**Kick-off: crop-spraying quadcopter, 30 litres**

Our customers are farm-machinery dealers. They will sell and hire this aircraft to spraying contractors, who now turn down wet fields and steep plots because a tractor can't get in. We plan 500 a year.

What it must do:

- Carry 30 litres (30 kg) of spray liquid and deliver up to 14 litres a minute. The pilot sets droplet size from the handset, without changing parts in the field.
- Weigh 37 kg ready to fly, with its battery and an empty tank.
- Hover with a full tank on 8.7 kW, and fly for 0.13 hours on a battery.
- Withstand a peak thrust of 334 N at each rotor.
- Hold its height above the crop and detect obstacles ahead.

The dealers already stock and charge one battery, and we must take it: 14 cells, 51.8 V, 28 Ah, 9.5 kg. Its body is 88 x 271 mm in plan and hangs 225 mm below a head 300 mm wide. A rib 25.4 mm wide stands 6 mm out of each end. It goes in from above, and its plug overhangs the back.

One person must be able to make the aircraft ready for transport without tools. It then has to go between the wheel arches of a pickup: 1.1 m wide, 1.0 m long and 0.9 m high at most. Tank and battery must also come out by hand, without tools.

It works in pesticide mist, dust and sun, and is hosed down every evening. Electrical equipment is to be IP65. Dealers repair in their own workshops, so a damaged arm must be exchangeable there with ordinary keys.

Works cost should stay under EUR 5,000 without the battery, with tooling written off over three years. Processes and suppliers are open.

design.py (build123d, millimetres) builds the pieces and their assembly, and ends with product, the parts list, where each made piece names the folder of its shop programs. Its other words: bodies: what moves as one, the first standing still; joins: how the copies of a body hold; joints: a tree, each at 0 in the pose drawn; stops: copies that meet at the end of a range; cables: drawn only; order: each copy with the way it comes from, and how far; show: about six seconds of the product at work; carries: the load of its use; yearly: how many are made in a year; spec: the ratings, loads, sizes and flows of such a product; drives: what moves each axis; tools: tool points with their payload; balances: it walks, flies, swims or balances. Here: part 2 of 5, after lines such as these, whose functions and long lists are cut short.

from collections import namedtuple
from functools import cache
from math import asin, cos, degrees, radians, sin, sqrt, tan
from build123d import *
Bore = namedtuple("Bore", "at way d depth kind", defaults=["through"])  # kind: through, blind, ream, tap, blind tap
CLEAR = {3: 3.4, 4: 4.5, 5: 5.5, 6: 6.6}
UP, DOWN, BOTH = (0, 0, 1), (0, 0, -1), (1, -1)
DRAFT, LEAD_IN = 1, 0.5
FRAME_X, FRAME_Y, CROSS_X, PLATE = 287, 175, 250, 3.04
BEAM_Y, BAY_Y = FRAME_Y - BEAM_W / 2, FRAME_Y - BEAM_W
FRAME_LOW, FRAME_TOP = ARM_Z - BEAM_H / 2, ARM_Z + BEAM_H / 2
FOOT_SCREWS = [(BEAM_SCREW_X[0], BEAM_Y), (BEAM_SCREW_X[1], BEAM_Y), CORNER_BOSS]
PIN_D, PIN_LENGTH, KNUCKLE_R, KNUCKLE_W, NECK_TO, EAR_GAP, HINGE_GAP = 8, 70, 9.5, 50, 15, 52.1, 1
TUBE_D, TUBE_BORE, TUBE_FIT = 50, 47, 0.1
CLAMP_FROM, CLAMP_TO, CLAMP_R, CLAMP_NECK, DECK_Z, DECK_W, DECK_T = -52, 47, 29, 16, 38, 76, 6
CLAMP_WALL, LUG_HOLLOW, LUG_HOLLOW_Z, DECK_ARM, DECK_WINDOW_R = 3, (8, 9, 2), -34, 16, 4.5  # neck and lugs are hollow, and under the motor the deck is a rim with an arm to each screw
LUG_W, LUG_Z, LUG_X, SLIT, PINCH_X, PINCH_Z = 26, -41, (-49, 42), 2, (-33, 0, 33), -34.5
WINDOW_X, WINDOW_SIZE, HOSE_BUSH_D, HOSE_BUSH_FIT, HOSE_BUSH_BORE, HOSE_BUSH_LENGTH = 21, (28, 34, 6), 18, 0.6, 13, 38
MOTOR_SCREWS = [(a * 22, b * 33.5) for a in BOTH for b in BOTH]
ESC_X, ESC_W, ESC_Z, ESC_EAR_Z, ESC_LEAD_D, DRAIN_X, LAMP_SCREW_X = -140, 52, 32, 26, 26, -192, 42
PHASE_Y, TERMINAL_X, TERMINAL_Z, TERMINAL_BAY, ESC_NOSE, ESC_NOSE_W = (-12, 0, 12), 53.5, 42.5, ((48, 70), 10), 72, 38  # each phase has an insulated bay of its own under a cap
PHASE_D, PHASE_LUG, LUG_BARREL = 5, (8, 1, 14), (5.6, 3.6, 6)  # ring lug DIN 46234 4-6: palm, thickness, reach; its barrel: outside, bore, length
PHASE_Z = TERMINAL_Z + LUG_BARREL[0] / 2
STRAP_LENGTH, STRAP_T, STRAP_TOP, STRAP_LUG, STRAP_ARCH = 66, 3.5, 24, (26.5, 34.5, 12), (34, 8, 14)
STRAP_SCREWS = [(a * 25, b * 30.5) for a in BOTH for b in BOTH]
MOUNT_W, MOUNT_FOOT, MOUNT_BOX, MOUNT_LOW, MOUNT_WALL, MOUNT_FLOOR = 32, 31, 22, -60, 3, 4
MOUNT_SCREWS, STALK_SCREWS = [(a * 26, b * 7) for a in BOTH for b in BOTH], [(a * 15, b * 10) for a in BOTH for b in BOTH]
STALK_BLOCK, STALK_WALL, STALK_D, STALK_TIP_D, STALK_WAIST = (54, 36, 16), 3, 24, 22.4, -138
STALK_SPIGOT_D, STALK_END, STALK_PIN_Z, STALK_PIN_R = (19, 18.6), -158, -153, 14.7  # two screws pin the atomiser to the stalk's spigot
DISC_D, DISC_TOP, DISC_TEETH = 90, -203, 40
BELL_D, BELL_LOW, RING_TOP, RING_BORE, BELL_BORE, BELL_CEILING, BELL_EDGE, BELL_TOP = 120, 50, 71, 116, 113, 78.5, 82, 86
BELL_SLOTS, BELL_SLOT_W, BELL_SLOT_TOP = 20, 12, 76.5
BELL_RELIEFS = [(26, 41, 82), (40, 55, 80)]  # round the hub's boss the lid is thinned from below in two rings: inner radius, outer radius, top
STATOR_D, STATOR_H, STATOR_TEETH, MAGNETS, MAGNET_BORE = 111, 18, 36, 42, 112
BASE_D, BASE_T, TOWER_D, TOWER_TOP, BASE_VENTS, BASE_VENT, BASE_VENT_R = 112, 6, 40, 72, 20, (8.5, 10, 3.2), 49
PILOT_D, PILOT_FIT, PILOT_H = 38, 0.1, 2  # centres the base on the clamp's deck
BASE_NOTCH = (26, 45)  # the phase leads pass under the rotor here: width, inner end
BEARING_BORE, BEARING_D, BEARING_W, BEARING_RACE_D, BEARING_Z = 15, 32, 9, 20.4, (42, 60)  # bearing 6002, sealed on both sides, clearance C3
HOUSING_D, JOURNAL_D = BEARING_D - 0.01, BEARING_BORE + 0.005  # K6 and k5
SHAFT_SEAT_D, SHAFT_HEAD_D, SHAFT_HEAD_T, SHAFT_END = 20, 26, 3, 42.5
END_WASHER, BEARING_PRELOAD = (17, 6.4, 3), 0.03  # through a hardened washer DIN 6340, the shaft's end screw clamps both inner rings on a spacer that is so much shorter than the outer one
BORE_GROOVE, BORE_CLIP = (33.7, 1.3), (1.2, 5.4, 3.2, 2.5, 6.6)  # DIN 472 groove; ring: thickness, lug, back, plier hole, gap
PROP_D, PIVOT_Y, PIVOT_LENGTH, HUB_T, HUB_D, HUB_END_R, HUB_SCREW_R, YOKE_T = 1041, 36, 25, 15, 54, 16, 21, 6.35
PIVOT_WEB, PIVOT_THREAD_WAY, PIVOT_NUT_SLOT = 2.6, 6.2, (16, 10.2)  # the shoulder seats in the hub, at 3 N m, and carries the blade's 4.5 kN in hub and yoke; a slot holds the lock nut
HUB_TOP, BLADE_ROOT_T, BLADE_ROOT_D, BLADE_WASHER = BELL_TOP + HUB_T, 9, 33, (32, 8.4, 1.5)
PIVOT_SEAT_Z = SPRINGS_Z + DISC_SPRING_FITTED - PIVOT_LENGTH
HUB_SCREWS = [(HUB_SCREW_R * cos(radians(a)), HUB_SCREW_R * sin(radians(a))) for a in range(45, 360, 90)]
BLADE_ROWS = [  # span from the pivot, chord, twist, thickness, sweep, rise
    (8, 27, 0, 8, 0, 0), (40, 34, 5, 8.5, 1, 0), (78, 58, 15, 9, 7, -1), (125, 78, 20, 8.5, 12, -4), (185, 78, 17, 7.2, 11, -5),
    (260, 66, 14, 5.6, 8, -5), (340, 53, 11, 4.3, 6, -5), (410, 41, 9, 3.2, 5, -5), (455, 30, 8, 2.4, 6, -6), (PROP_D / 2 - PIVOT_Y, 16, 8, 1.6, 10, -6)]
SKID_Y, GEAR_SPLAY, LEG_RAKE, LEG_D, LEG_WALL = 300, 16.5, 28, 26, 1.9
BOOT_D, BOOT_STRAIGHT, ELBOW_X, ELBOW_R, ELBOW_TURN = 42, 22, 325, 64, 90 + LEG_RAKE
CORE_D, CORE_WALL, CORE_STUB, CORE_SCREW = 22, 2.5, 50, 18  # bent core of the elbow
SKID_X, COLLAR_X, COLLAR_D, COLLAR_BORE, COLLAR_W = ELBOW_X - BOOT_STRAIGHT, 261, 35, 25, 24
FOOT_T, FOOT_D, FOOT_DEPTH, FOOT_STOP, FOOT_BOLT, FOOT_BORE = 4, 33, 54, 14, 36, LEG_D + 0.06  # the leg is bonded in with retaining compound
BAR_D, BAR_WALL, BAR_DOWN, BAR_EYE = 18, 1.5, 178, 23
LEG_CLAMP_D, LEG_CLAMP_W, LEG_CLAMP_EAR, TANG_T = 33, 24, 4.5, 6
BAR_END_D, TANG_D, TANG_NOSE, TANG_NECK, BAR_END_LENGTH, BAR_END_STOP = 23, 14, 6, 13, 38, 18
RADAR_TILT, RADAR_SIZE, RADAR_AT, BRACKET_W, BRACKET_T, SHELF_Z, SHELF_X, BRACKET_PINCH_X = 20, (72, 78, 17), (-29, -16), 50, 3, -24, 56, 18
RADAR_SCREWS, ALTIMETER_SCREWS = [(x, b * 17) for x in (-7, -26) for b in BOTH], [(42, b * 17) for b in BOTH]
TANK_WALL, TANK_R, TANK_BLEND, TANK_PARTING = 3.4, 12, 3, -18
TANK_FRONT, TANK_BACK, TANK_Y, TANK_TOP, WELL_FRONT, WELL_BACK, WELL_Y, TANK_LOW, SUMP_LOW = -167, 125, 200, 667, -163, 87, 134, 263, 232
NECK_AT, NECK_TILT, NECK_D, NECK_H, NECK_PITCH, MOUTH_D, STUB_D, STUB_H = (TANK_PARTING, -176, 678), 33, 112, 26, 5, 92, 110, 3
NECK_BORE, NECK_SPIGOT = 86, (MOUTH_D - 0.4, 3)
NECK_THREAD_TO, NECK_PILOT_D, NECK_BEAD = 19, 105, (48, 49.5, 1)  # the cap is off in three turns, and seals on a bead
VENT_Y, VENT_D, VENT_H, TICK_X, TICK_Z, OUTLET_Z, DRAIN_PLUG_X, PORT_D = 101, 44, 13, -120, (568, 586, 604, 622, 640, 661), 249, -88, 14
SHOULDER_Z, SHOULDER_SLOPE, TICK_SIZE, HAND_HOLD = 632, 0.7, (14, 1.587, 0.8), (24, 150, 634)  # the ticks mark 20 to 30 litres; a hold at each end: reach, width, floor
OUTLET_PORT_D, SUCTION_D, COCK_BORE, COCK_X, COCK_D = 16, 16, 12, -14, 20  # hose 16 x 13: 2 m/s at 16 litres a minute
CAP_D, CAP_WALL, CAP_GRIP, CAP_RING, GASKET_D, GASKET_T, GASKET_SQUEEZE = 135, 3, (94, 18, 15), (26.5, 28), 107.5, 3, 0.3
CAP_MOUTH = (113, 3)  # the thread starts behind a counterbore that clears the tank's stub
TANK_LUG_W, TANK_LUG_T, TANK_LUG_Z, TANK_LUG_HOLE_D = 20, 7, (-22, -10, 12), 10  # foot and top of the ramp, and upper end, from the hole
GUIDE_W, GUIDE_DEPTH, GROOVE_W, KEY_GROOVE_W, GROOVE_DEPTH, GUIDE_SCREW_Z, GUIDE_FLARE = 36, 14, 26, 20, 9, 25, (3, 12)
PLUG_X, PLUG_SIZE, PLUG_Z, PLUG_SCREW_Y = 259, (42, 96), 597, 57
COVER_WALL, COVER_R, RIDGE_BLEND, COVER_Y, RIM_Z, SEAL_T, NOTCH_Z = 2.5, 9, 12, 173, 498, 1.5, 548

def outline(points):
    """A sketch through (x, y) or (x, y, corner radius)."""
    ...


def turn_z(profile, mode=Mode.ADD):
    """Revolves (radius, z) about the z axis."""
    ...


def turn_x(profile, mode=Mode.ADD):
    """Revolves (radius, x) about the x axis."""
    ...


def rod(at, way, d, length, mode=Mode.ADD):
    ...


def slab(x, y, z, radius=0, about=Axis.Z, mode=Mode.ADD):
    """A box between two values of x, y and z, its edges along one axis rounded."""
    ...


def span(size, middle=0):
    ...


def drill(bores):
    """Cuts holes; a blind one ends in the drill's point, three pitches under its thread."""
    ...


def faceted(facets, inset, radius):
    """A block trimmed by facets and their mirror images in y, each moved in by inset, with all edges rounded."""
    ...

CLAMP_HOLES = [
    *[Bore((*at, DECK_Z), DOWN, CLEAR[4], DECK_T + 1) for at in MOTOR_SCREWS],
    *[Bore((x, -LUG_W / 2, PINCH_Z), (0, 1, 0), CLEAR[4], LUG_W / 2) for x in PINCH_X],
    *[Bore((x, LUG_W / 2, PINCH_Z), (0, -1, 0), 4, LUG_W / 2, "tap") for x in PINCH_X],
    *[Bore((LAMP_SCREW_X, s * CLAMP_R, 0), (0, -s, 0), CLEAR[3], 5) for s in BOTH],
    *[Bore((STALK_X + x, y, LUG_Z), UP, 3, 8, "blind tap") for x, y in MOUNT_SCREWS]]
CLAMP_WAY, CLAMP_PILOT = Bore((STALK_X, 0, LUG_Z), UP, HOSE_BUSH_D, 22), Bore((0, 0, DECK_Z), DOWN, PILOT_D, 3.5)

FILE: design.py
def clamp_section():
    with BuildSketch() as hollow:
        Rectangle(2 * (CLAMP_NECK - CLAMP_WALL), DECK_Z - CLAMP_WALL, align=(Align.CENTER, Align.MIN))
        Circle(TUBE_D / 2 + CLAMP_WALL, mode=Mode.SUBTRACT)
        fillet(hollow.vertices(), CLAMP_WALL / 2)
    with BuildSketch() as section:
        Circle(CLAMP_R)
        add(outline([(-DECK_W / 2, DECK_Z, 1), (-DECK_W / 2, DECK_Z - DECK_T, 1), (-CLAMP_NECK, DECK_Z - DECK_T, 3), (-CLAMP_NECK, 20), (CLAMP_NECK, 20),
                     (CLAMP_NECK, DECK_Z - DECK_T, 3), (DECK_W / 2, DECK_Z - DECK_T, 1), (DECK_W / 2, DECK_Z, 1)]))
        add(outline([(-LUG_W / 2, -20), (-LUG_W / 2, LUG_Z, 1), (LUG_W / 2, LUG_Z, 1), (LUG_W / 2, -20)]))
        Circle((TUBE_D + TUBE_FIT) / 2, mode=Mode.SUBTRACT)
        add(hollow.sketch, mode=Mode.SUBTRACT)
        with Locations((0, LUG_HOLLOW_Z)):
            RectangleRounded(*LUG_HOLLOW, mode=Mode.SUBTRACT)
    return section.sketch


def deck_windows():
    """Three on each side; they also let the motor's cooling air through."""
    arm, outer = MOTOR_SCREWS[0][0], DECK_W / 2 - CLAMP_WALL
    ends = [CLAMP_FROM + CLAMP_WALL, *span(DECK_ARM, -arm), *span(DECK_ARM, arm), CLAMP_TO - CLAMP_WALL]
    with BuildSketch() as windows:
        for x0, x1, beside in zip(ends[::2], ends[1::2], (CLAMP_NECK, PILOT_D / 2, CLAMP_NECK)):
            inner = beside + CLAMP_WALL
            with Locations([((x0 + x1) / 2, s * (inner + outer) / 2) for s in BOTH]):
                RectangleRounded(x1 - x0, outer - inner, DECK_WINDOW_R)
    return windows.sketch


def clamp_cuts():
    """Windows through the sides, and the bevelled ends of the lugs."""
    with BuildSketch() as cuts:
        with Locations([(s * WINDOW_X, 0) for s in BOTH]):
            RectangleRounded(*WINDOW_SIZE)
        for s, x in zip((-1, 1), LUG_X):
            add(outline([(x, LUG_Z), (x, LUG_Z - 12), (x + s * 24, LUG_Z - 12), (x + s * 24, LUG_Z + 24)]))
    return cuts.sketch


def make_motor_clamp():
    with BuildPart() as part:
        extrude(Plane.YZ.offset(CLAMP_FROM) * clamp_section(), CLAMP_TO - CLAMP_FROM)
        extrude(Plane.XZ * clamp_cuts(), DECK_W / 2, both=True, mode=Mode.SUBTRACT)
        extrude(Plane.XY.offset(DECK_Z) * deck_windows(), -DECK_T, mode=Mode.SUBTRACT)
        slab((CLAMP_FROM, CLAMP_TO), span(SLIT), (LUG_Z, 0), mode=Mode.SUBTRACT)
        drill([CLAMP_WAY, CLAMP_PILOT, *CLAMP_HOLES])
    return part.part


STRAP_HOLES = [Bore((*at, STRAP_TOP), DOWN, 3, 7, "blind tap") for at in STRAP_SCREWS]


def strap_section():
    inside, (lug_in, lug_out, lug_h) = (TUBE_D + TUBE_FIT) / 2, STRAP_LUG
    outside = inside + STRAP_T
    with BuildSketch() as section:
        Circle(outside)
        Rectangle(80, 40, align=(Align.CENTER, Align.MIN), mode=Mode.SUBTRACT)
        for s in BOTH:
            add(outline([(s * inside, 0), (s * outside, 0), (s * outside, 5, 3), (s * lug_out, STRAP_TOP - lug_h, 2), (s * lug_out, STRAP_TOP, 1), (s * lug_in, STRAP_TOP, 0.5), (s * inside, STRAP_TOP - lug_h)]))
        Circle(inside, mode=Mode.SUBTRACT)
    return section.sketch


def strap_arch():
    width, top, radius = STRAP_ARCH
    return outline([(-width / 2, -44), (width / 2, -44), (width / 2, top, radius), (-width / 2, top, radius)])


def make_controller_strap():
    with BuildPart() as part:
        extrude(Plane.YZ * strap_section(), STRAP_LENGTH / 2, both=True)
        extrude(Plane.XZ * strap_arch(), 40, both=True, mode=Mode.SUBTRACT)
        drill(STRAP_HOLES)
    return part.part


TERMINAL_THREADS = [Bore((TERMINAL_X, y, TERMINAL_Z), DOWN, 4, 7.5, "tap") for y in PHASE_Y]
NOSE_TOP = ESC_Z + 30


def make_speed_controller():
    """Potted, in a finned case with a saddle; its supply enters through a collar that lines the tube's hole, its phase terminals lie in a plastic nose toward the motor, whose slots take the leads from above with their lugs on."""
    with BuildPart() as part:
        slab((-49, 48), span(ESC_W), (ESC_Z, ESC_Z + 25), 4)
        slab(span(STRAP_LENGTH), span(ESC_W - 4), (17, ESC_Z))
        slab(span(STRAP_LENGTH), span(2 * STRAP_LUG[1]), (ESC_EAR_Z, ESC_Z), 3)
        slab((46, ESC_NOSE), span(ESC_NOSE_W), (ESC_Z + 9, NOSE_TOP), 2, Axis.X)
        slab((56, 60), span(ESC_NOSE_W + 6), (ESC_Z + 6, NOSE_TOP), 3, Axis.X)
        slab((-8, 46), span(ESC_W - 10), (ESC_Z + 25, ESC_Z + 29), 3)
        with Locations([(x, 0, ESC_Z + 28) for x in range(-44, -10, 6)]):
            Box(2.5, ESC_W - 4, 7)
        with Locations([(x, 0, ESC_Z + 3) for x in (-44, -38, *range(38, 84, 6))]):
            Box(2.5, ESC_W - 6, 14)
        slab((46, 82), span(ESC_W - 6), (ESC_Z + 1, ESC_Z + 10))
        rod((-60, 0, 0), (1, 0, 0), TUBE_D, 150, Mode.SUBTRACT)
        rod((0, 0, 19), UP, ESC_LEAD_D - 0.4, 8)
        for y in PHASE_Y:
            slab(TERMINAL_BAY[0], span(TERMINAL_BAY[1], y), (TERMINAL_Z, NOSE_TOP), 2, mode=Mode.SUBTRACT)
            slab((TERMINAL_X, ESC_NOSE), span(PHASE_D + 0.2, y), (PHASE_Z, NOSE_TOP), mode=Mode.SUBTRACT)
        drill([Bore((0, 0, 17), UP, ESC_LEAD_D - 4, 17), *[Bore((*at, ESC_Z), DOWN, CLEAR[3], 7) for at in STRAP_SCREWS], *[Bore((ESC_NOSE, y, PHASE_Z), (-1, 0, 0), PHASE_D + 0.2, 3) for y in PHASE_Y], *TERMINAL_THREADS])
    return part.part


def make_terminal_cap():
    """A bung for each bay, and a tongue that shuts its slot down to the lead."""
    (x0, x1), wide = TERMINAL_BAY
    with BuildPart() as part:
        slab((x0 - 1.5, ESC_NOSE), span(ESC_NOSE_W - 2), (NOSE_TOP, NOSE_TOP + 2), 2)
        for y in PHASE_Y:
            slab((x0 - 0.4, x1 + 0.4), span(wide + 0.8, y), (NOSE_TOP - 6, NOSE_TOP), 2.4)
            slab((x0 + 1.2, x1 - 1.2), span(wide - 2.4, y), (NOSE_TOP - 6, NOSE_TOP - 1), 1, mode=Mode.SUBTRACT)
            slab((x1 - 1, ESC_NOSE), span(PHASE_D + 0.5, y), (PHASE_Z + 1, NOSE_TOP))
            rod((ESC_NOSE, y, PHASE_Z), (-1, 0, 0), PHASE_D, 4, Mode.SUBTRACT)
    return part.part


def make_phase_lug():
    (palm, thick, reach), (outside, bore, length) = PHASE_LUG, LUG_BARREL
    with BuildPart() as part:
        rod((0, 0, 0), UP, palm, thick)
        slab((0, reach - length + 1), span(bore), (0, thick))
        rod((reach, 0, outside / 2 + 0.05), (-1, 0, 0), outside, length)
        rod((reach, 0, outside / 2 + 0.05), (-1, 0, 0), bore, length, Mode.SUBTRACT)
        Hole(4.3 / 2)
    return part.part


LAMP_THREADS = [Bore((LAMP_SCREW_X - CLAMP_TO, s * (TUBE_BORE / 2 - 0.05), 0), (0, -s, 0), 3, 8, "tap") for s in BOTH]


def make_arm_lamp():
    """Its two screws also clock the motor clamp on the tube."""
    with BuildPart() as part:
        turn_x([(0, -10), (TUBE_BORE / 2 - 0.05, -10), (TUBE_BORE / 2 - 0.05, 0), (28, 0), (28, 14), (24, 19), (18, 19), (17, 23), (9, 28), (0, 29)])
        with Locations([Rot(a, 0, 0) * Pos(15, 0, 26) for a in range(30, 360, 60)]):
            Box(12, 9, 8, mode=Mode.SUBTRACT)
        slab((2, 18), span(14), (-42, -24), 3)
        drill(LAMP_THREADS)
    return part.part


MOUNT_HOLES = [
    *[Bore((*at, LUG_Z), DOWN, CLEAR[3], MOUNT_WALL + 1) for at in MOUNT_SCREWS],
    *[Bore((*at, MOUNT_LOW), UP, 3, MOUNT_FLOOR + 1, "tap") for at in STALK_SCREWS],
    Bore((0, 0, LUG_Z), DOWN, HOSE_BUSH_D, LUG_Z - MOUNT_LOW + 1)]


def mount_section():
    under = LUG_Z - MOUNT_WALL
    half = [(MOUNT_FOOT, LUG_Z, 0.5), (MOUNT_FOOT, under, 0.5), (MOUNT_BOX, under, 1), (MOUNT_BOX, MOUNT_LOW, 1.5)]
    with BuildSketch() as section:
        add(outline([*half, *[(-x, z, r) for x, z, r in half[::-1]]]))
        with Locations((0, (under + MOUNT_LOW + MOUNT_FLOOR) / 2)):
            RectangleRounded(2 * (MOUNT_BOX - MOUNT_WALL), under - MOUNT_LOW - MOUNT_FLOOR, 1, mode=Mode.SUBTRACT)
    return section.sketch


def make_stalk_mount():
    with BuildPart() as part:
        extrude(Plane.XZ * mount_section(), MOUNT_W / 2, both=True)
        drill(MOUNT_HOLES)
    return part.part


def make_hose_bush():
    """It leads the hose and the atomiser's lead out of the tube, through the clamp and the mount."""
    return ring(HOSE_BUSH_D + HOSE_BUSH_FIT, HOSE_BUSH_BORE, HOSE_BUSH_LENGTH)


STALK_PIN = Bore((0, STALK_SPIGOT_D[0] / 2, STALK_PIN_Z), (0, -1, 0), 3.1, STALK_SPIGOT_D[0] + 1)
ATOMISER_THREADS = [Bore((0, s * STALK_PIN_R, STALK_PIN_Z), (0, -s, 0), 3, 5.5, "tap") for s in BOTH]
STALK_WAY = [(0, MOUNT_LOW), (STALK_D / 2 - STALK_WALL, MOUNT_LOW), (STALK_TIP_D / 2 - STALK_WALL, STALK_WAIST + 4), (HOSE_BUSH_BORE / 2 + 0.2, STALK_WAIST), (HOSE_BUSH_BORE / 2, STALK_END), (0, STALK_END)]


def stalk_blank():
    """A stiff tube under a hollow block, with a spigot for the atomiser."""
    long, wide, high = STALK_BLOCK
    under, (top_d, end_d) = MOUNT_LOW - STALK_WALL, STALK_SPIGOT_D
    with BuildPart() as part:
        with BuildSketch(Plane.XY.offset(MOUNT_LOW)):
            RectangleRounded(long, wide, 5)
        extrude(amount=-high, taper=DRAFT)
        with BuildSketch(Plane.XY.offset(under)):
            RectangleRounded(long - 2 * STALK_WALL, wide - 2 * STALK_WALL, 2.5)
        extrude(amount=-high, taper=-DRAFT, mode=Mode.SUBTRACT)
        turn_z([(0, under), (STALK_D / 2 + 2, under), (STALK_D / 2, under - 2), (STALK_TIP_D / 2, STALK_WAIST + 2), (top_d / 2, STALK_WAIST), (end_d / 2, STALK_END + LEAD_IN), (end_d / 2 - LEAD_IN, STALK_END), (0, STALK_END)])
        turn_z(STALK_WAY, Mode.SUBTRACT)
        with Locations([(*at, MOUNT_LOW - STALK_WALL / 2) for at in STALK_SCREWS]):
            Cylinder(CLEAR[3] / 2, STALK_WALL, mode=Mode.SUBTRACT)
    return part.part


def make_stalk():
    with BuildPart() as part:
        add(stalk_blank())
        drill([STALK_PIN])
    return part.part


def make_atomiser_body():
    """Hose and lead plug into the floor of its socket, and come out with it; a channel beside the motor leads down to the disc's well."""
    mouth, floor = [d / 2 + 0.05 for d in STALK_SPIGOT_D]
    with BuildPart() as part:
        turn_z([(0, STALK_END), (floor, STALK_END), (mouth, -144), (mouth + 1, -144), (20, -163), (23, -164), (23, -168), (21, -169), (21, -193),
                (23, -195), (23, DISC_TOP + 1), (2.55, DISC_TOP + 1), (2.55, -194), (14.5, -194), (14.5, -170), (0, -170)])
        for hole in ATOMISER_THREADS:
            rod(hole.at, hole.way, 8, 4)
            rod(hole.at, -Vector(hole.way), 6.4, 6, Mode.SUBTRACT)
        rod((17.5, 0, DISC_TOP), UP, 3, 38, Mode.SUBTRACT)
        rod((17.5, 0, -166), (-19, 0, 8), 3, 21, Mode.SUBTRACT)
        drill(ATOMISER_THREADS)
    return part.part


def make_atomiser_disc():
    with BuildPart() as part:
        turn_z([(0, -171), (14, -171), (14, -193.9), (2.5, -193.9), (2.5, -207), (12, -207), (14, -212), (21, -212), (21, DISC_TOP - 1), (26, DISC_TOP - 1), (DISC_D / 2 - 3, DISC_TOP - 7), (DISC_D / 2 - 1, -215),
                (37, -215), (37, -222), (DISC_D / 2, -222), (DISC_D / 2, -224), (35, -227), (32, -233), (9, -234), (9, -231), (0, -231)])
        with Locations((0, 0, -218.5)), PolarLocations(40, DISC_TEETH):
            Box(7, 3, 7)
        with Locations((0, 0, -232)), PolarLocations(33, 6):
            Box(10, 9, 7, mode=Mode.SUBTRACT)
        for a in range(0, 360, 90):
            way = Vector(2, 0, -1).normalized().rotate(Axis.Z, a + 180 / DISC_TEETH)
            rod(Vector(0, 0, DISC_TOP + 3) + way * 19, way, 3, 25, Mode.SUBTRACT)
    return part.part

# ---------------------------------------------------------------- rotor motor and propeller

BASE_TOP, BASE_LOW, BEARING_TOP = DECK_Z + BASE_T, DECK_Z - PILOT_H, BEARING_Z[1] + BEARING_W
BASE_OUTSIDE = [(TOWER_D / 2 - 0.5, TOWER_TOP), (TOWER_D / 2, TOWER_TOP - 0.5), (TOWER_D / 2, BELL_LOW), (TOWER_D / 2 + 3, BELL_LOW), (TOWER_D / 2 + 3, BASE_TOP), (BASE_D / 2, BASE_TOP)]
BASE_UNDERSIDE = [((PILOT_D - PILOT_FIT) / 2 - LEAD_IN, BASE_LOW), ((PILOT_D - PILOT_FIT) / 2, BASE_LOW + LEAD_IN), ((PILOT_D - PILOT_FIT) / 2, DECK_Z), (BASE_D / 2, DECK_Z)]
BASE_INSIDE = [(HOUSING_D / 2 + LEAD_IN, BASE_LOW), (HOUSING_D / 2, BASE_LOW + LEAD_IN), (HOUSING_D / 2, BEARING_TOP), (14, BEARING_TOP), (14, TOWER_TOP)]
BASE_HOLES = [Bore((*at, DECK_Z), UP, 4, BASE_T + 1, "tap") for at in MOTOR_SCREWS]
VENT_TURNS = [(k + 0.5) * 360 / BASE_VENTS for k in range(1 - BASE_VENTS // 2, BASE_VENTS // 2 - 1)]  # none at the notch


def make_motor_base():
    with BuildPart() as part:
        turn_z([*BASE_OUTSIDE, *BASE_UNDERSIDE[::-1], *BASE_INSIDE])
        rod((0, 0, BEARING_Z[0]), DOWN, *BORE_GROOVE, Mode.SUBTRACT)
        slab((-BASE_D, -BASE_NOTCH[1]), span(BASE_NOTCH[0]), (DECK_Z, BASE_TOP), 4, mode=Mode.SUBTRACT)
        with BuildSketch(Plane.XY.offset(DECK_Z)), Locations([Rot(0, 0, turn) * Pos(BASE_VENT_R, 0) for turn in VENT_TURNS]):
            RectangleRounded(*BASE_VENT)
        extrude(amount=BASE_T, mode=Mode.SUBTRACT)
        drill(BASE_HOLES)
    return part.part


def ring(outside, inside, height):
    with BuildPart() as part:
        with BuildSketch():
            Circle(outside / 2)
            Circle(inside / 2, mode=Mode.SUBTRACT)
        extrude(amount=height)
    return part.part


OUTER_SPACER = (BEARING_D - 0.1, 28, BEARING_Z[1] - BEARING_Z[0] - BEARING_W)
INNER_SPACER = (19, BEARING_BORE + 0.1, OUTER_SPACER[2] - BEARING_PRELOAD)


def make_bearing_spacer():
    return ring(*OUTER_SPACER)


def make_inner_spacer():
    """With the lower inner ring on an anvil, it backs the upper one as the shaft is pressed in, so that no ball takes that force."""
    return ring(*INNER_SPACER)


def make_bearing_outer():
    return ring(BEARING_D, BEARING_RACE_D + 0.1, BEARING_W)


def make_bearing_inner():
    return ring(BEARING_RACE_D, BEARING_BORE, BEARING_W)


def make_stator():
    with BuildPart() as part:
        with BuildSketch(Plane.XY.offset(BELL_LOW)):
            Circle(STATOR_D / 2)
            with PolarLocations(48, STATOR_TEETH, 180 / STATOR_TEETH):
                Rectangle(18, 1.2, mode=Mode.SUBTRACT)
            with PolarLocations(29.5, 8):
                Circle(6, mode=Mode.SUBTRACT)
            Circle(TOWER_D / 2 + 0.025, mode=Mode.SUBTRACT)
        extrude(amount=STATOR_H)
        with BuildSketch(Plane.XY.offset(BELL_LOW - 3)):
            with PolarLocations(46.5, STATOR_TEETH):
                Rectangle(13, 5.4)
        extrude(amount=STATOR_H + 6)
    return part.part


def make_magnet_ring():
    with BuildPart() as part:
        turn_z([(MAGNET_BORE / 2, BELL_LOW), (BELL_D / 2 - 0.5, BELL_LOW), (BELL_D / 2, BELL_LOW + 0.5), (BELL_D / 2, RING_TOP), (RING_BORE / 2, RING_TOP), (RING_BORE / 2, BELL_LOW + STATOR_H), (MAGNET_BORE / 2, BELL_LOW + STATOR_H)])
        with Locations((0, 0, BELL_LOW + STATOR_H / 2)), PolarLocations(MAGNET_BORE / 2, MAGNETS):
            Box(3.6, 1.4, STATOR_H, mode=Mode.SUBTRACT)
    return part.part


BELL_RIM = BELL_LOW + STATOR_H + 0.2
BELL_SPIGOT = [(RING_BORE / 2 - 0.4, BELL_RIM), (RING_BORE / 2 - 0.04, BELL_RIM + 0.4), (RING_BORE / 2 - 0.04, RING_TOP), (BELL_D / 2, RING_TOP)]
BELL_CROWN = [(HUB_D / 2 + 3, BELL_TOP), (BELL_D / 2 - 2, BELL_EDGE), (BELL_D / 2, BELL_EDGE - 2)]
BELL_HOLLOW = [(BELL_BORE / 2, BELL_RIM), (BELL_BORE / 2, BELL_CEILING), (SHAFT_SEAT_D / 2, BELL_CEILING)]
BELL_HOLES = [Bore((*at, BELL_TOP), DOWN, 4, BELL_TOP - BELL_CEILING + 1, "tap") for at in HUB_SCREWS]


def make_motor_bell():
    """The lid of the rotor; the slots in its rim pump cooling air through the windings."""
    with BuildPart() as part:
        turn_z([*BELL_SPIGOT, *BELL_CROWN[::-1], (SHAFT_SEAT_D / 2, BELL_TOP), *BELL_HOLLOW[::-1]])
        for inner, outer, top in BELL_RELIEFS:
            turn_z([(inner, BELL_CEILING), (outer, BELL_CEILING), (outer, top), (inner, top)], Mode.SUBTRACT)
        with Locations((0, 0, BELL_SLOT_TOP)), PolarLocations(BELL_D / 2, BELL_SLOTS):
            Box(12, BELL_SLOT_W, 12, align=(Align.CENTER, Align.CENTER, Align.MAX), mode=Mode.SUBTRACT)
        drill(BELL_HOLES)
    return part.part


SHAFT_PROFILE = [(JOURNAL_D / 2 - LEAD_IN, SHAFT_END), (JOURNAL_D / 2, SHAFT_END + LEAD_IN), (JOURNAL_D / 2, BEARING_TOP), (SHAFT_SEAT_D / 2 - 0.5, BEARING_TOP), (SHAFT_SEAT_D / 2 + 0.025, BEARING_TOP + 1.5),
                 (SHAFT_SEAT_D / 2 + 0.025, BELL_TOP), (SHAFT_HEAD_D / 2 - 0.03, BELL_TOP), (SHAFT_HEAD_D / 2 - 0.03, BELL_TOP + SHAFT_HEAD_T - LEAD_IN), (SHAFT_HEAD_D / 2 - 0.03 - LEAD_IN, BELL_TOP + SHAFT_HEAD_T)]
SHAFT_HOLE = Bore((0, 0, SHAFT_END), UP, 6, 12, "blind tap")


def make_motor_shaft():
    """Its head centres the propeller hub; the screw in its end carries the thrust into the bearings."""
    with BuildPart() as part:
        turn_z([(0, SHAFT_END), *SHAFT_PROFILE, (0, BELL_TOP + SHAFT_HEAD_T)])
        drill([SHAFT_HOLE])
    return part.part


def make_bore_circlip():
    outer, (thick, lug, back, hole, gap) = BORE_GROOVE[0] / 2, BORE_CLIP
    across, reach = gap / 2 + hole, outer - lug + hole
    with BuildPart() as part:
        with BuildSketch() as flat:
            Circle(outer + back)
            with Locations((0, -0.2 * back)):
                Circle(outer - 0.8 * back, mode=Mode.SUBTRACT)
            with Locations([Rot(0, 0, s * degrees(asin(across / reach))) * Pos(-s * gap / 4, -outer) for s in BOTH]):
                Rectangle(2 * hole + gap / 2, 2 * lug)
            Circle(outer, mode=Mode.INTERSECT)
            Rectangle(gap, 2 * outer, align=(Align.CENTER, Align.MAX), mode=Mode.SUBTRACT)
            fillet(flat.vertices(), 0.2 * back)
            with Locations([(s * across, -sqrt(reach ** 2 - across ** 2)) for s in BOTH]):
                Circle(hole / 2, mode=Mode.SUBTRACT)
        extrude(amount=thick)
    return part.part


HUB_HOLES = [*[Bore((*at, HUB_TOP), DOWN, CLEAR[4], HUB_T + 1) for at in HUB_SCREWS], *[Bore((0, s * PIVOT_Y, HUB_TOP), DOWN, PIVOT_THREAD_WAY, HUB_T + 1) for s in BOTH]]
HUB_RECESSES = [Bore((*at, HUB_TOP), DOWN, 8, 8.5) for at in HUB_SCREWS]
HUB_SEATS = [Bore((0, s * PIVOT_Y, HUB_TOP), DOWN, PIN_D, HUB_TOP - PIVOT_SEAT_Z) for s in BOTH]
PIVOT_NUT_Z = PIVOT_SEAT_Z - PIVOT_WEB
YOKE_HOLES = [Bore((0, s * PIVOT_Y, YOKE_T), DOWN, PIN_D, YOKE_T + 1, "ream") for s in BOTH]


def dog_bone(middle_d):
    with BuildSketch() as shape:
        SlotCenterToCenter(2 * PIVOT_Y, 2 * HUB_END_R, rotation=90)
        Circle(middle_d / 2)
        fillet(shape.vertices().filter_by(lambda v: 1 < abs(v.Y) < PIVOT_Y - 1), 10)
    return shape.sketch


def make_propeller_hub():
    with BuildPart() as part:
        extrude(Plane.XY.offset(BELL_TOP) * dog_bone(HUB_D), HUB_T)
        drill([Bore((0, 0, HUB_TOP), DOWN, SHAFT_HEAD_D, HUB_T + 1), *HUB_HOLES, *HUB_RECESSES])
        drill(HUB_SEATS)
        with BuildSketch(Plane.XY.offset(PIVOT_NUT_Z)), Locations([(0, s * PIVOT_Y) for s in BOTH]):
            SlotOverall(*PIVOT_NUT_SLOT)
        extrude(amount=-HUB_T, mode=Mode.SUBTRACT)
        add(Solid.make_cone(SHAFT_HEAD_D / 2 + LEAD_IN, SHAFT_HEAD_D / 2, LEAD_IN, Plane.XY.offset(BELL_TOP)), mode=Mode.SUBTRACT)
    return part.part


def yoke_blank():
    with BuildSketch() as blank:
        with Locations([(0, s * PIVOT_Y) for s in BOTH]):
            Circle(HUB_END_R)
        Rectangle(20, 2 * PIVOT_Y)
        fillet(blank.vertices().filter_by(lambda v: abs(v.Y) < PIVOT_Y - 1), 12)
    return blank.sketch


def make_blade_yoke():
    with BuildPart() as part:
        extrude(yoke_blank(), YOKE_T)
        drill(YOKE_HOLES)
    return part.part


def aerofoil(chord, thickness):
    """A cambered section with its nose toward -x."""
    stations = (0.5, 0.3, 0.05, -0.2, -0.38, -0.47)
    half = (0.04, 0.22, 0.41, 0.5, 0.4, 0.22)
    camber = [0.05 * max(chord - 27, 0) * (1 - 4 * x * x) - 0.025 * max(chord - 27, 0) for x in stations]
    upper = [(x * chord, c + h * thickness) for x, c, h in zip(stations, camber, half)]
    lower = [(x * chord, c - h * thickness) for x, c, h in zip(stations, camber, half)]
    points = [*upper, (-chord / 2, camber[0]), *lower[::-1]]
    return Wire([Edge.make_spline(points, parameters=list(range(len(points)))), Edge.make_line(points[-1], points[0])])


@cache
def make_left_blade():
    """It turns to the left, seen from above; its span runs along y from the pivot."""
    sections = [Pos(sweep, y, rise) * Rot(0, twist, 0) * Rot(90, 0, 0) * aerofoil(chord, thick) for y, chord, twist, thick, sweep, rise in BLADE_ROWS]
    with BuildPart() as part:
        add(Solid.make_loft(sections))
        Cylinder(BLADE_ROOT_D / 2, BLADE_ROOT_T)
        Hole(PIN_D / 2 + 0.02)
    return part.part


def make_right_blade():
    with BuildPart() as part:
        add(mirror(make_left_blade(), Plane.YZ, mode=Mode.PRIVATE))
    return part.part


# ---------------------------------------------------------------- landing gear

def side_plane(sy):
    """The plane of one side: x along the skid, y up the legs, z toward the middle on the right side and outward on the left."""
    return Plane((0, sy * SKID_Y, BOOT_D / 2), x_dir=(1, 0, 0), z_dir=Vector(0, -cos(radians(GEAR_SPLAY)), -sy * sin(radians(GEAR_SPLAY))))


def leg_plane(sx, sy):
    """A leg from the end of its elbow: z up the leg, x toward the middle of the aircraft."""
    side, rake = side_plane(sy), radians(LEG_RAKE)
    start = (sx * (ELBOW_X + ELBOW_R * cos(rake) - BOOT_STRAIGHT * sin(rake)), ELBOW_R * (1 + sin(rake)) + BOOT_STRAIGHT * cos(rake), 0)
    return Plane(side.from_local_coords(start), x_dir=side.z_dir * sy, z_dir=side.y_dir * cos(rake) - side.x_dir * sx * sin(rake))


LEG = leg_plane(1, 1)
LEG_REACH = (FRAME_LOW - PLATE - LEG.origin.Z) / LEG.z_dir.Z
LEG_LENGTH = round(LEG_REACH) - FOOT_STOP
FOOT = LEG.offset(LEG_LENGTH + FOOT_STOP)
LEG_HOLES = [Bore((LEG_D / 2, 0, LEG_LENGTH + FOOT_STOP - FOOT_BOLT), (-1, 0, 0), CLEAR[5], LEG_D + 1), Bore((LEG_D / 2, 0, CORE_SCREW), (-1, 0, 0), CLEAR[4], LEG_D + 1),
             Bore((0, LEG_D / 2, LEG_REACH - BAR_DOWN), (0, -1, 0), CLEAR[4], LEG_D + 1)]
SKID_HOLES = [Bore((LEG_D / 2, 0, z), (-1, 0, 0), CLEAR[4], LEG_D + 1) for z in (CORE_SCREW, 2 * SKID_X - CORE_SCREW)]


def tube(d, wall, length, holes=()):
    with BuildPart() as part:
        add(ring(d, d - 2 * wall, length))
        if holes:
            drill(holes)
    return part.part


def make_leg():
    return tube(LEG_D, LEG_WALL, LEG_LENGTH, LEG_HOLES)


def make_skid():
    return tube(LEG_D, LEG_WALL, 2 * SKID_X, SKID_HOLES)


def make_skid_collar():
    return ring(COLLAR_D, COLLAR_BORE, COLLAR_W)


def elbow(outside, inside, straight):
    """A bend about the origin that lies evenly on both sides of +x, with a straight at each end."""
    start = Plane(Vector(ELBOW_R, 0, 0).rotate(Axis.Z, -ELBOW_TURN / 2), z_dir=Vector(0, 1, 0).rotate(Axis.Z, -ELBOW_TURN / 2))
    end = Plane(Vector(ELBOW_R, 0, 0).rotate(Axis.Z, ELBOW_TURN / 2), z_dir=Vector(0, 1, 0).rotate(Axis.Z, ELBOW_TURN / 2))
    with BuildSketch() as section:
        Circle(outside / 2)
        if inside:
            Circle(inside / 2, mode=Mode.SUBTRACT)
    with BuildPart() as part:
        revolve(start * section.sketch, Axis.Z, ELBOW_TURN)
        extrude(start * section.sketch, -straight)
        extrude(end * section.sketch, straight)
    return part.part


CORE_HOLES = [Bore(Vector(ELBOW_R, s * (BOOT_STRAIGHT + CORE_SCREW), CORE_D / 2).rotate(Axis.Z, s * ELBOW_TURN / 2), DOWN, 4, CORE_D, "tap") for s in BOTH]  # each screw is a cross pin, tapped through both walls and tightened lightly


def make_elbow_core():
    with BuildPart() as part:
        add(elbow(CORE_D, CORE_D - 2 * CORE_WALL, BOOT_STRAIGHT + CORE_STUB))
        ends = part.faces().filter_by(GeomType.PLANE)
        chamfer([end.outer_wire().edge() for end in ends], LEAD_IN)
        drill(CORE_HOLES)
    return part.part


def make_elbow_boot():
    return elbow(BOOT_D, CORE_D, BOOT_STRAIGHT)


def foot_flange(hand):
    """The underside of the corner plate, as the leg's socket sees it."""
    at = FOOT.location.inverse() * Pos(0, 0, FRAME_LOW - PLATE)
    return [Vector(p.X, hand * p.Y, p.Z) for p in (at.position, (at * Pos(1, 0, 0)).position - at.position, (at * Pos(0, 1, 0)).position - at.position, (at * Pos(0, 0, 1)).position - at.position)]


def foot_holes(hand):
    origin, along_x, along_y, up = foot_flange(hand)
    return [*[Bore(origin + along_x * x + along_y * y, -up, CLEAR[4], FOOT_T + 1) for x, y in FOOT_SCREWS], Bore((FOOT_D / 2 + 1, 0, -FOOT_BOLT), (-1, 0, 0), CLEAR[5], FOOT_D + 3)]


FOOT_OUTLINE = [(139, BAY_Y - 4, 5), (233, BAY_Y - 4, 5), (233, 173, 5), (196, 193, 10), (159, 202, 7), (139, 171, 5)]


def foot_blank():
    """The die casting, with the leg's axis along z and stock in its bore."""
    origin, along_x, _, up = foot_flange(1)
    top = Plane(origin, x_dir=along_x, z_dir=up)
    with BuildSketch() as smaller:
        add(outline(FOOT_OUTLINE))
        offset(amount=-0.3)
    with BuildPart() as part:
        turn_z([(0, 20), (FOOT_D / 2 + 0.8, 20), (FOOT_D / 2 - 0.4, -FOOT_DEPTH, 1), (0, -FOOT_DEPTH)])
        split(bisect_by=top, keep=Keep.BOTTOM)
        loft([top * outline(FOOT_OUTLINE), Pos(0, 0, -FOOT_T / up.Z) * (top * smaller.sketch)])
        turn_z([(0, 20), (LEG_D / 2 - 1.2, 20), (LEG_D / 2 - 1.8, -FOOT_STOP), (FOOT_BORE / 2 - 0.8, -FOOT_STOP), (FOOT_BORE / 2 - 0.3, -FOOT_DEPTH), (0, -FOOT_DEPTH)], Mode.SUBTRACT)
    return part.part


def leg_socket(hand):
    with BuildPart() as part:
        add(foot_blank() if hand > 0 else mirror(foot_blank(), Plane.XZ, mode=Mode.PRIVATE))
        turn_z([(0, -FOOT_STOP), (FOOT_BORE / 2, -FOOT_STOP), (FOOT_BORE / 2, LEAD_IN - FOOT_DEPTH), (FOOT_BORE / 2 + LEAD_IN, -FOOT_DEPTH), (0, -FOOT_DEPTH)], Mode.SUBTRACT)
        drill(foot_holes(hand))
    return part.part


def make_right_leg_socket():
    return leg_socket(1)


def make_left_leg_socket():
    return leg_socket(-1)


def clamp_plane(sx, sy):
    """A leg's clamp: z along the leg, x toward the leg across from it."""
    leg = leg_plane(sx, sy)
    across = Vector(0, -sy, 0)
    return Plane(leg.origin + leg.z_dir * (LEG_REACH - BAR_DOWN), x_dir=across - leg.z_dir * across.dot(leg.z_dir), z_dir=leg.z_dir * -sx * sy)


BAR_EYE_AT = clamp_plane(1, 1).from_local_coords((BAR_EYE, 0, 0))
BAR_LENGTH = round(2 * (BAR_EYE_AT.Y - BAR_END_STOP) - 0.6)
TANG_GAP, LEG_CLAMP_END = TANG_T + 0.05, BAR_EYE + 7  # the ears grip the tang; a bolt through the leg draws the ring shut
LEG_CLAMP_HALF = TANG_GAP / 2 + LEG_CLAMP_EAR
CLAMP_BOLT_WAY = Vector(*[LEG.y_dir.dot(axis) for axis in (clamp_plane(1, 1).x_dir, clamp_plane(1, 1).y_dir)])
LEG_CLAMP_HOLES = [Bore((BAR_EYE, -LEG_CLAMP_HALF, 0), (0, 1, 0), CLEAR[4], LEG_CLAMP_EAR + 1), Bore((BAR_EYE, LEG_CLAMP_HALF, 0), (0, -1, 0), 4, LEG_CLAMP_EAR + 1, "tap"),
                   Bore(CLAMP_BOLT_WAY * LEG_CLAMP_D / 2, -CLAMP_BOLT_WAY, CLEAR[4], LEG_CLAMP_D + 1)]


def leg_clamp_section():
    with BuildSketch() as section:
        Circle(LEG_CLAMP_D / 2)
        add(outline([(0, -LEG_CLAMP_HALF), (LEG_CLAMP_END, -LEG_CLAMP_HALF, 1.5), (LEG_CLAMP_END, LEG_CLAMP_HALF, 1.5), (0, LEG_CLAMP_HALF)]))
        Circle(LEG_D / 2 + 0.02, mode=Mode.SUBTRACT)
    return section.sketch


def make_leg_clamp():
    with BuildPart() as part:
        extrude(leg_clamp_section(), LEG_CLAMP_W / 2, both=True)
        slab((0, LEG_CLAMP_END), span(TANG_GAP), span(LEG_CLAMP_W), mode=Mode.SUBTRACT)
        drill(LEG_CLAMP_HOLES)
    return part.part


BAR_END_OUTSIDE = [(TANG_D / 2 - 1.5, -TANG_NOSE), (TANG_D / 2, 1.5 - TANG_NOSE), (TANG_D / 2, TANG_NECK), (BAR_END_D / 2 - 2, TANG_NECK), (BAR_END_D / 2, TANG_NECK + 2), (BAR_END_D / 2, BAR_END_LENGTH)]
BAR_END_INSIDE = [(BAR_D / 2 + 0.5, BAR_END_LENGTH), (BAR_D / 2 + 0.05, BAR_END_LENGTH - 0.5), (BAR_D / 2 + 0.05, BAR_END_STOP)]
BAR_END_HOLE = Bore((0, TANG_T / 2, 0), (0, -1, 0), CLEAR[4], TANG_T + 1)


def make_bar_end():
    with BuildPart() as part:
        turn_z([(0, -TANG_NOSE), *BAR_END_OUTSIDE, *BAR_END_INSIDE, (0, BAR_END_STOP)])
        for y in ((TANG_T / 2, 20), (-20, -TANG_T / 2)):
            slab(span(30), y, (-TANG_NOSE, TANG_NECK), mode=Mode.SUBTRACT)
        drill([BAR_END_HOLE])
    return part.part


def make_crossbar():
    return tube(BAR_D, BAR_WALL, BAR_LENGTH)


BRACKET_JAW = BRACKET_PINCH_X + 6
RADAR_FACE = Pos(RADAR_AT[0], 0, RADAR_AT[1]) * Rot(0, RADAR_TILT - 90, 0)  # z looks ahead, x up the radar's face
BRACKET_HOLES = [
    *[Bore((RADAR_FACE * Pos(*at)).position, -Plane(RADAR_FACE).z_dir, CLEAR[3], BRACKET_T + 1) for at in RADAR_SCREWS],
    *[Bore((*at, SHELF_Z), DOWN, CLEAR[3], BRACKET_T + 1) for at in ALTIMETER_SCREWS],
    *[Bore((BRACKET_PINCH_X, s * 14, 5), DOWN, CLEAR[4], 5) for s in BOTH], *[Bore((BRACKET_PINCH_X, s * 14, 0), DOWN, 4, 7, "tap") for s in BOTH]]


def bracket_section():
    with BuildSketch() as section:
        Circle(BAR_D / 2 + 3.5)
        with Locations(Location(RADAR_AT, -RADAR_TILT)):
            RectangleRounded(BRACKET_T, 62, 1, align=(Align.MIN, Align.CENTER))
            for height, length in ((22, 14), (7, 26)):
                with Locations((1, height)):
                    Rectangle(length, BRACKET_T, align=(Align.MIN, Align.CENTER))
        add(outline([(-2, -10), (-2, SHELF_Z - BRACKET_T, 3), (SHELF_X, SHELF_Z - BRACKET_T, 1), (SHELF_X, SHELF_Z, 1), (2, SHELF_Z, 2), (2, -10)]))
        add(outline([(0, -6), (BRACKET_JAW, -6, 1), (BRACKET_JAW, 5, 1), (0, 5)]))
        Circle(BAR_D / 2 + 0.02, mode=Mode.SUBTRACT)
    return section.sketch


def make_radar_bracket():
    with BuildPart() as part:
        extrude(Plane.XZ * bracket_section(), BRACKET_W / 2, both=True)
        slab((0, BRACKET_JAW), span(BRACKET_W), span(SLIT), mode=Mode.SUBTRACT)
        drill(BRACKET_HOLES)
    return part.part


RADAR_THREADS = [Bore((*at, 0), UP, 3, 7, "tap") for at in RADAR_SCREWS]
RADAR_FACE_THREADS = [Bore((a * (RADAR_SIZE[0] / 2 - 5), b * (RADAR_SIZE[1] / 2 - 4), RADAR_SIZE[2] - 1), DOWN, 3, 8, "tap") for a in BOTH for b in BOTH]
ALTIMETER_THREADS = [Bore((*at, SHELF_Z - BRACKET_T), DOWN, 3, 7, "tap") for at in ALTIMETER_SCREWS]


def make_obstacle_radar():
    high, wide, deep = RADAR_SIZE
    with BuildPart() as part:
        slab(span(high - 3), span(wide - 2), (0, deep - 4), 4)
        slab(span(high), span(wide), (deep - 5, deep - 1), 4)
        slab(span(high - 8), span(wide - 16), (deep - 1, deep), 4)
        rod((-10, 4 - wide / 2, 6), (0, -1, 0), 10, 14)
        drill(RADAR_THREADS + RADAR_FACE_THREADS)
    return part.part


def make_terrain_radar():
    top = SHELF_Z - BRACKET_T
    with BuildPart() as part:
        slab((10, SHELF_X), span(60), (top - 22, top), 5)
        chamfer(part.edges().group_by(Axis.Z)[0], 2)
        rod((34, 30, top - 10), (0, 1, 0), 9, 12)
        drill(ALTIMETER_THREADS)
    return part.part


# ---------------------------------------------------------------- tank

NECK = Pos(*NECK_AT) * Rot(NECK_TILT, 0, 0)
SUMP_FRONT = -122
SHOULDER_FACETS = [((0, 0, TANK_TOP), UP), ((0, 0, FRAME_TOP), DOWN), ((TANK_FRONT, 0, 0), (-1, 0, 0)), ((TANK_BACK, 0, 0), (1, 0, 0)), ((0, TANK_Y, 0), (0, 1, 0)),
                   ((0, TANK_Y, SHOULDER_Z), (0, 1, SHOULDER_SLOPE)), ((TANK_FRONT, 0, 645), (-1, 0, 1)), ((TANK_BACK, 0, 645), (1, 0, 1)),
                   ((TANK_FRONT, 0, 564), (-24, 0, -36)), ((TANK_BACK, 0, 564), (24, 0, -36))]
WELL_FACETS = [((0, 0, 600), UP), ((0, 0, TANK_LOW), DOWN), ((WELL_FRONT, 0, 0), (-1, 0, 0)), ((WELL_BACK, 0, 0), (1, 0, 0)), ((0, WELL_Y, 0), (0, 1, 0)),
               ((WELL_FRONT, 0, 313), (-50, 0, -36)), ((WELL_BACK, 0, 313), (50, 0, -36))]
SUMP_FACETS = [((0, 0, 300), UP), ((0, 0, SUMP_LOW), DOWN), ((SUMP_FRONT + 10, 0, 0), (-1, 0, 0)), ((8, 0, SUMP_LOW), (1, 0, -1)), ((0, 30, SUMP_LOW), (0, 1, -1)), ((0, 75, 0), (0, 1, 0))]
TANK_PORTS = [Bore((SUMP_FRONT + 10, 0, OUTLET_Z), (1, 0, 0), OUTLET_PORT_D, TANK_WALL + 2), Bore((DRAIN_PLUG_X, 0, SUMP_LOW), UP, PORT_D + 6, TANK_WALL + 2),
              Bore((TANK_PARTING, VENT_Y, TANK_TOP + VENT_H), DOWN, PORT_D, TANK_WALL + 2)]
TANK_DENTS = [(x, WELL_Y - 3, z) for x in ((-190, -104), (20, 110)) for z in ((326, 371), (402, 460))]  # x, depth from y, z
GRIP_X, GRIP_TOP, GRIP_HALF, GRIP_DEPTH = -35, 574, 24, 7  # the recess in each shoulder, with flanks that lean by 1 in 2


def creases(solid):
    """The edges at which two faces meet at an angle."""
    normals = {}
    for face in solid.faces():
        for edge in face.edges().filter_by(lambda edge: edge.length > 0.01):
            normals.setdefault(edge, []).append(face.normal_at(edge @ 0.5))
    return [edge for edge, ways in normals.items() if ways[0].get_angle(ways[-1]) > 3]


def tank_rib(side, groove_w, inset):
    """It stands out of one side of the well only."""
    facets = [((0, 0, 570), UP), ((0, 0, 474), DOWN), *[((s * (groove_w / 2 - 1.5), 0, 0), (s, 0, 0)) for s in BOTH], ((0, 30, 0), (0, 1, 0))]
    return Pos(TANK_PARTING, side * (WELL_Y - 23), 0) * faceted(facets, inset, 6)


@cache
def tank_form(inset):
    """The tank as a solid, inset so far from its skin."""
    neck = revolve(NECK * Plane.XZ.location * outline([(0, STUB_H - inset), (STUB_D / 2 - inset, STUB_H - inset, 5 - inset), (STUB_D / 2 - inset, -62), (0, -62)]), Axis.Z.located(NECK), mode=Mode.PRIVATE)
    vent = revolve(Plane.XZ * outline([(0, VENT_H - inset), (VENT_D / 2 - inset, VENT_H - inset, 6 - inset), (VENT_D / 2 - inset, -10), (0, -10)]), Axis.Z, mode=Mode.PRIVATE)
    dents = [Solid.make_box(x[1] - x[0] + 2 * inset, 40, z[1] - z[0] + 2 * inset, Plane((x[0] - inset, y - inset, z[0] - inset))) for x, y, z in TANK_DENTS]
    flanks = [((s * GRIP_HALF, 0, GRIP_TOP), (2 * s, 0, 1)) for s in BOTH]
    recess = Pos(GRIP_X, TANK_Y - GRIP_DEPTH + 20, 0) * faceted([*flanks, ((0, 0, GRIP_TOP), UP), ((0, 0, 500), DOWN), ((0, 20, 0), (0, 1, 0))], -inset, 5)
    dents = [*[dent.fillet(5 + inset, dent.edges()) for dent in dents], recess]
    reach, wide, floor = HAND_HOLD
    holds = [Solid.make_box(2 * (reach + inset), wide + 2 * inset, 60, Plane((x - reach - inset, -wide / 2 - inset, floor - inset))) for x in (TANK_FRONT, TANK_BACK)]
    with BuildPart() as part:
        add(faceted(SHOULDER_FACETS, inset, TANK_R))
        add([faceted(WELL_FACETS, inset, TANK_R), faceted(SUMP_FACETS, inset, TANK_R - 4), tank_rib(1, GROOVE_W, inset), tank_rib(-1, KEY_GROOVE_W, inset), neck, Pos(TANK_PARTING, VENT_Y, TANK_TOP) * vent])
        fillet(creases(part.part), TANK_BLEND + inset)
        add([*dents, *[dent.mirror(Plane.XZ) for dent in dents], *[hold.fillet(7 + inset, hold.edges()) for hold in holds]], mode=Mode.SUBTRACT)
        fillet(creases(part.part), TANK_WALL + 1 - inset)
    return part.part


def tick_floor(z):
    return TANK_Y - SHOULDER_SLOPE * max(z - SHOULDER_Z, 0) - TICK_SIZE[2]


def make_tank():
    """30 litres; its shoulders rest on the side beams, and a rib on each side, the left one narrower, runs in a guide."""
    with BuildPart() as part:
        add(tank_form(0))
        add(tank_form(TANK_WALL), mode=Mode.SUBTRACT)
        with BuildSketch(*[Plane.XZ.shift_origin((TICK_X, 0, z)).offset(tick_floor(z)) for z in TICK_Z]):
            SlotOverall(*TICK_SIZE[:2])
        extrude(amount=3, mode=Mode.SUBTRACT)
        drill([Bore((NECK * Pos(0, 0, STUB_H)).position, -Plane(NECK).z_dir, MOUTH_D, TANK_WALL + 2), *TANK_PORTS])
    return part.part


TANK_LUG_HOLE = Bore((0, TANK_LUG_T, 0), (0, -1, 0), TANK_LUG_HOLE_D, TANK_LUG_T + 1)
TANK_LUG_SECTION = [(0, TANK_LUG_Z[0]), (1, TANK_LUG_Z[0]), (TANK_LUG_T, TANK_LUG_Z[1]), (TANK_LUG_T, TANK_LUG_Z[2]), (0, TANK_LUG_Z[2])]


def make_tank_lug():
    """Welded on under the right rib, in a jig that stands on the tank's shoulders; its ramp pushes the latch back as the tank drops in."""
    with BuildPart() as part:
        extrude(Plane.YZ * outline(TANK_LUG_SECTION), TANK_LUG_W / 2, both=True)
        drill([TANK_LUG_HOLE])
    return part.part


NECK_RIM = NECK_H - NECK_BEAD[2]
NECK_OUTSIDE = [(NECK_BEAD[1], NECK_H), (NECK_BEAD[1] + 0.5, NECK_RIM), (NECK_PILOT_D / 2 - 1, NECK_RIM), (NECK_PILOT_D / 2, NECK_RIM - 1), (NECK_PILOT_D / 2, NECK_THREAD_TO), (NECK_D / 2, NECK_THREAD_TO - 2), (NECK_D / 2, STUB_H)]
NECK_INSIDE = [(NECK_BEAD[0], NECK_H), (NECK_BEAD[0] - 0.5, NECK_RIM), (NECK_BORE / 2, NECK_RIM), (NECK_BORE / 2, STUB_H - NECK_SPIGOT[1])]


def make_filler_neck():
    """A threaded ring, spin-welded onto the tank's mouth."""
    with BuildPart() as part:
        turn_z([*NECK_OUTSIDE, (NECK_SPIGOT[0] / 2, STUB_H), (NECK_SPIGOT[0] / 2, STUB_H - NECK_SPIGOT[1]), *NECK_INSIDE[::-1]])
    return part.part

CAP_CEILING = NECK_H + (1 - GASKET_SQUEEZE) * GASKET_T
CAP_TOP = CAP_CEILING + CAP_WALL
CAP_RIM, CAP_SEAT_D = CAP_TOP - 11, NECK_D - 1.083 * NECK_PITCH  # the gasket's seat has the thread's minor diameter


def cap_blank():
    """A screw cap with a hollow, notched bar to turn it by and a lug under its rim, before its thread is cut."""
    length, width, height = CAP_GRIP
    skirt, mouth, crest, dish = NECK_D / 2 + CAP_WALL, CAP_MOUTH[0] / 2, CAP_SEAT_D / 2 + 0.25, CAP_TOP - 0.8
    with BuildPart() as part:
        turn_z([(0, CAP_CEILING), (CAP_SEAT_D / 2, CAP_CEILING), (crest, CAP_MOUTH[1] + mouth - crest), (mouth, CAP_MOUTH[1]), (mouth + 0.1, 0), (skirt, 0), (skirt + 0.3, CAP_CEILING),
                (CAP_D / 2 - 2.6, CAP_CEILING), (CAP_D / 2 - 2.3, CAP_RIM), (CAP_D / 2, CAP_RIM), (CAP_D / 2 - 0.3, CAP_TOP, 2), (44, CAP_TOP), (43, dish),
                (CAP_RING[1] + 0.3, dish), (CAP_RING[1], CAP_TOP), (CAP_RING[0], CAP_TOP), (CAP_RING[0] - 0.3, dish), (0, dish)])
        extrude(grip(0), height + 1, taper=6)
        for s in BOTH:
            for y in (-4, 4):
                inner, outer = s * (length / 2 - 2.6), s * (CAP_D / 2 - 3)
                fin = extrude(Pos(0, y, CAP_TOP - 1) * strip(inner, outer, 1.2), height, taper=DRAFT, mode=Mode.PRIVATE)
                add(split(fin, Plane((inner, 0, CAP_TOP + height - 1), z_dir=(s, 0, 3.5)), Keep.BOTTOM, mode=Mode.PRIVATE))
        rod((0, -width, CAP_TOP + height + 14), (0, 1, 0), 30.4, 2 * width, Mode.SUBTRACT)
        extrude(Pos(0, 0, CAP_RIM) * strip(0.3 - CAP_D / 2, 2.2 - CAP_D / 2, 4), -12, taper=DRAFT)
        add(cap_hollow(), mode=Mode.SUBTRACT)
    return part.part


def make_filler_cap():
    with BuildPart() as part:
        add(cap_blank())
        rod((0, 0, 0), UP, NECK_D, NECK_H, Mode.SUBTRACT)
    return part.part


def grip(inset):
    with BuildSketch(Plane.XY.offset(CAP_TOP - 1)) as bar:
        RectangleRounded(CAP_GRIP[0] - 2 * inset, CAP_GRIP[1] - 2 * inset, 6 - inset)
    return bar.sketch


def cap_hollow():
    return extrude(Pos(0, 0, 0.5 - CAP_WALL) * grip(CAP_WALL - 0.6), CAP_GRIP[2] + 0.5, taper=6, mode=Mode.PRIVATE)


def make_cap_gasket():
    return ring(GASKET_D, MOUTH_D, GASKET_T)


OUTLET_KNEE, OUTLET_WAY, OUTLET_REACH = Vector(-33, 0, 0), Vector(-3, 0, 4).normalized(), 22
COCK_FACE, LEVER_W = -14, 8


def make_tank_outlet():
    """A cock, shut before the hose is drawn off; its elbow points the suction hose up toward the pumps."""
    with BuildPart() as part:
        turn_x([(0, OUTLET_KNEE.X - 10), (10, OUTLET_KNEE.X - 10, 5), (10, 0), (OUTLET_PORT_D / 2, 0), (OUTLET_PORT_D / 2, TANK_WALL), (0, TANK_WALL)])
        rod(OUTLET_KNEE, OUTLET_WAY, SUCTION_D + 3, OUTLET_REACH)
        rod((COCK_X, COCK_FACE, 0), (0, 1, 0), COCK_D + 5, 27)
        rod((COCK_X, COCK_FACE, 0), (0, 1, 0), COCK_D + 0.06, 24, Mode.SUBTRACT)
        for near, far in (((COCK_X - 11.5, COCK_X - 8), (LEVER_W / 2, 7)), ((COCK_X + LEVER_W / 2, COCK_X + 7), (-11.5, -8))):
            slab(near, (COCK_FACE - 4, COCK_FACE), far)
        rod((TANK_WALL, 0, 0), (-1, 0, 0), COCK_BORE, TANK_WALL - OUTLET_KNEE.X + 5, Mode.SUBTRACT)
        rod(OUTLET_KNEE, OUTLET_WAY, SUCTION_D - 3, OUTLET_REACH, Mode.SUBTRACT)
    return part.part


def make_cock_plug():
    """Its lever lies along the outlet when open, and points down when shut."""
    with BuildPart() as part:
        rod((COCK_X, COCK_FACE + 0.05, 0), (0, 1, 0), COCK_D, 23.9)
        rod((COCK_X, COCK_FACE + 1, 0), (0, -1, 0), LEVER_W, 7)
        slab((COCK_X - 26, COCK_X), (COCK_FACE - 6, COCK_FACE - 0.5), span(LEVER_W), 1, Axis.Y)
        rod((0, 0, 0), (-1, 0, 0), COCK_BORE, 30, Mode.SUBTRACT)
    return part.part


def make_tank_breather():
    """It lets air in as the pumps draw and out as the tank warms, and shuts against sloshing."""
    with BuildPart() as part:
        turn_z([(3, 2.5), (11, 2.5, 1.5), (11, 0), (PORT_D / 2, 0), (PORT_D / 2, -TANK_WALL - 2), (0, -TANK_WALL - 2), (0, -TANK_WALL), (3, -TANK_WALL)])
    return part.part


def make_drain_plug():
    """It carries the float switch that reports an empty tank."""
    with BuildPart() as part:
        turn_z([(0, -11), (15, -11, 2), (16, -3), (18, -3), (18, 0), (PORT_D / 2 + 3, 0), (PORT_D / 2 + 3, TANK_WALL), (3, TANK_WALL), (3, 10), (9, 10), (9, 24), (3, 24), (3, 30), (0, 30)])
    return part.part


# ---------------------------------------------------------------- battery and power distribution

PLUG_TOP = FRAME_TOP + 4
PLUG_HOLES = [Bore((0, s * PLUG_SCREW_Y, PLUG_TOP), DOWN, CLEAR[4], 5) for s in BOTH]
POLE_Y, POLE_SIZE, POLE_Z = 14, (24, 4), (552, 596)  # the bare blades stand in the aircraft, below the socket's rim, and are dead without the pack
SHROUD_SIZE, SHROUD_LOW, JAW_SIZE, JAW_Z = (34, 15), 568, (28, 8), (575, 603)  # each live jaw lies 7 deep behind a 5 mm slot; the jaws float and are sprung
SIGNAL_Y, SIGNAL_SIZE, SIGNAL_LOW, FEED_D, FEED_Z = 36, (16, 8), 578, 10, 558  # a tongue with the management board's CAN contacts, and the two main leads
SOCKET_BAYS = [*[(SHROUD_SIZE, s * POLE_Y, SHROUD_LOW) for s in BOTH], (SIGNAL_SIZE, SIGNAL_Y, SIGNAL_LOW)]  # what enters each: size, place, lower end
SOCKET_DRAIN, SOCKET_SEAL_T, PLUG_UNDER = 5, 2, PLUG_Z + SEAL_T
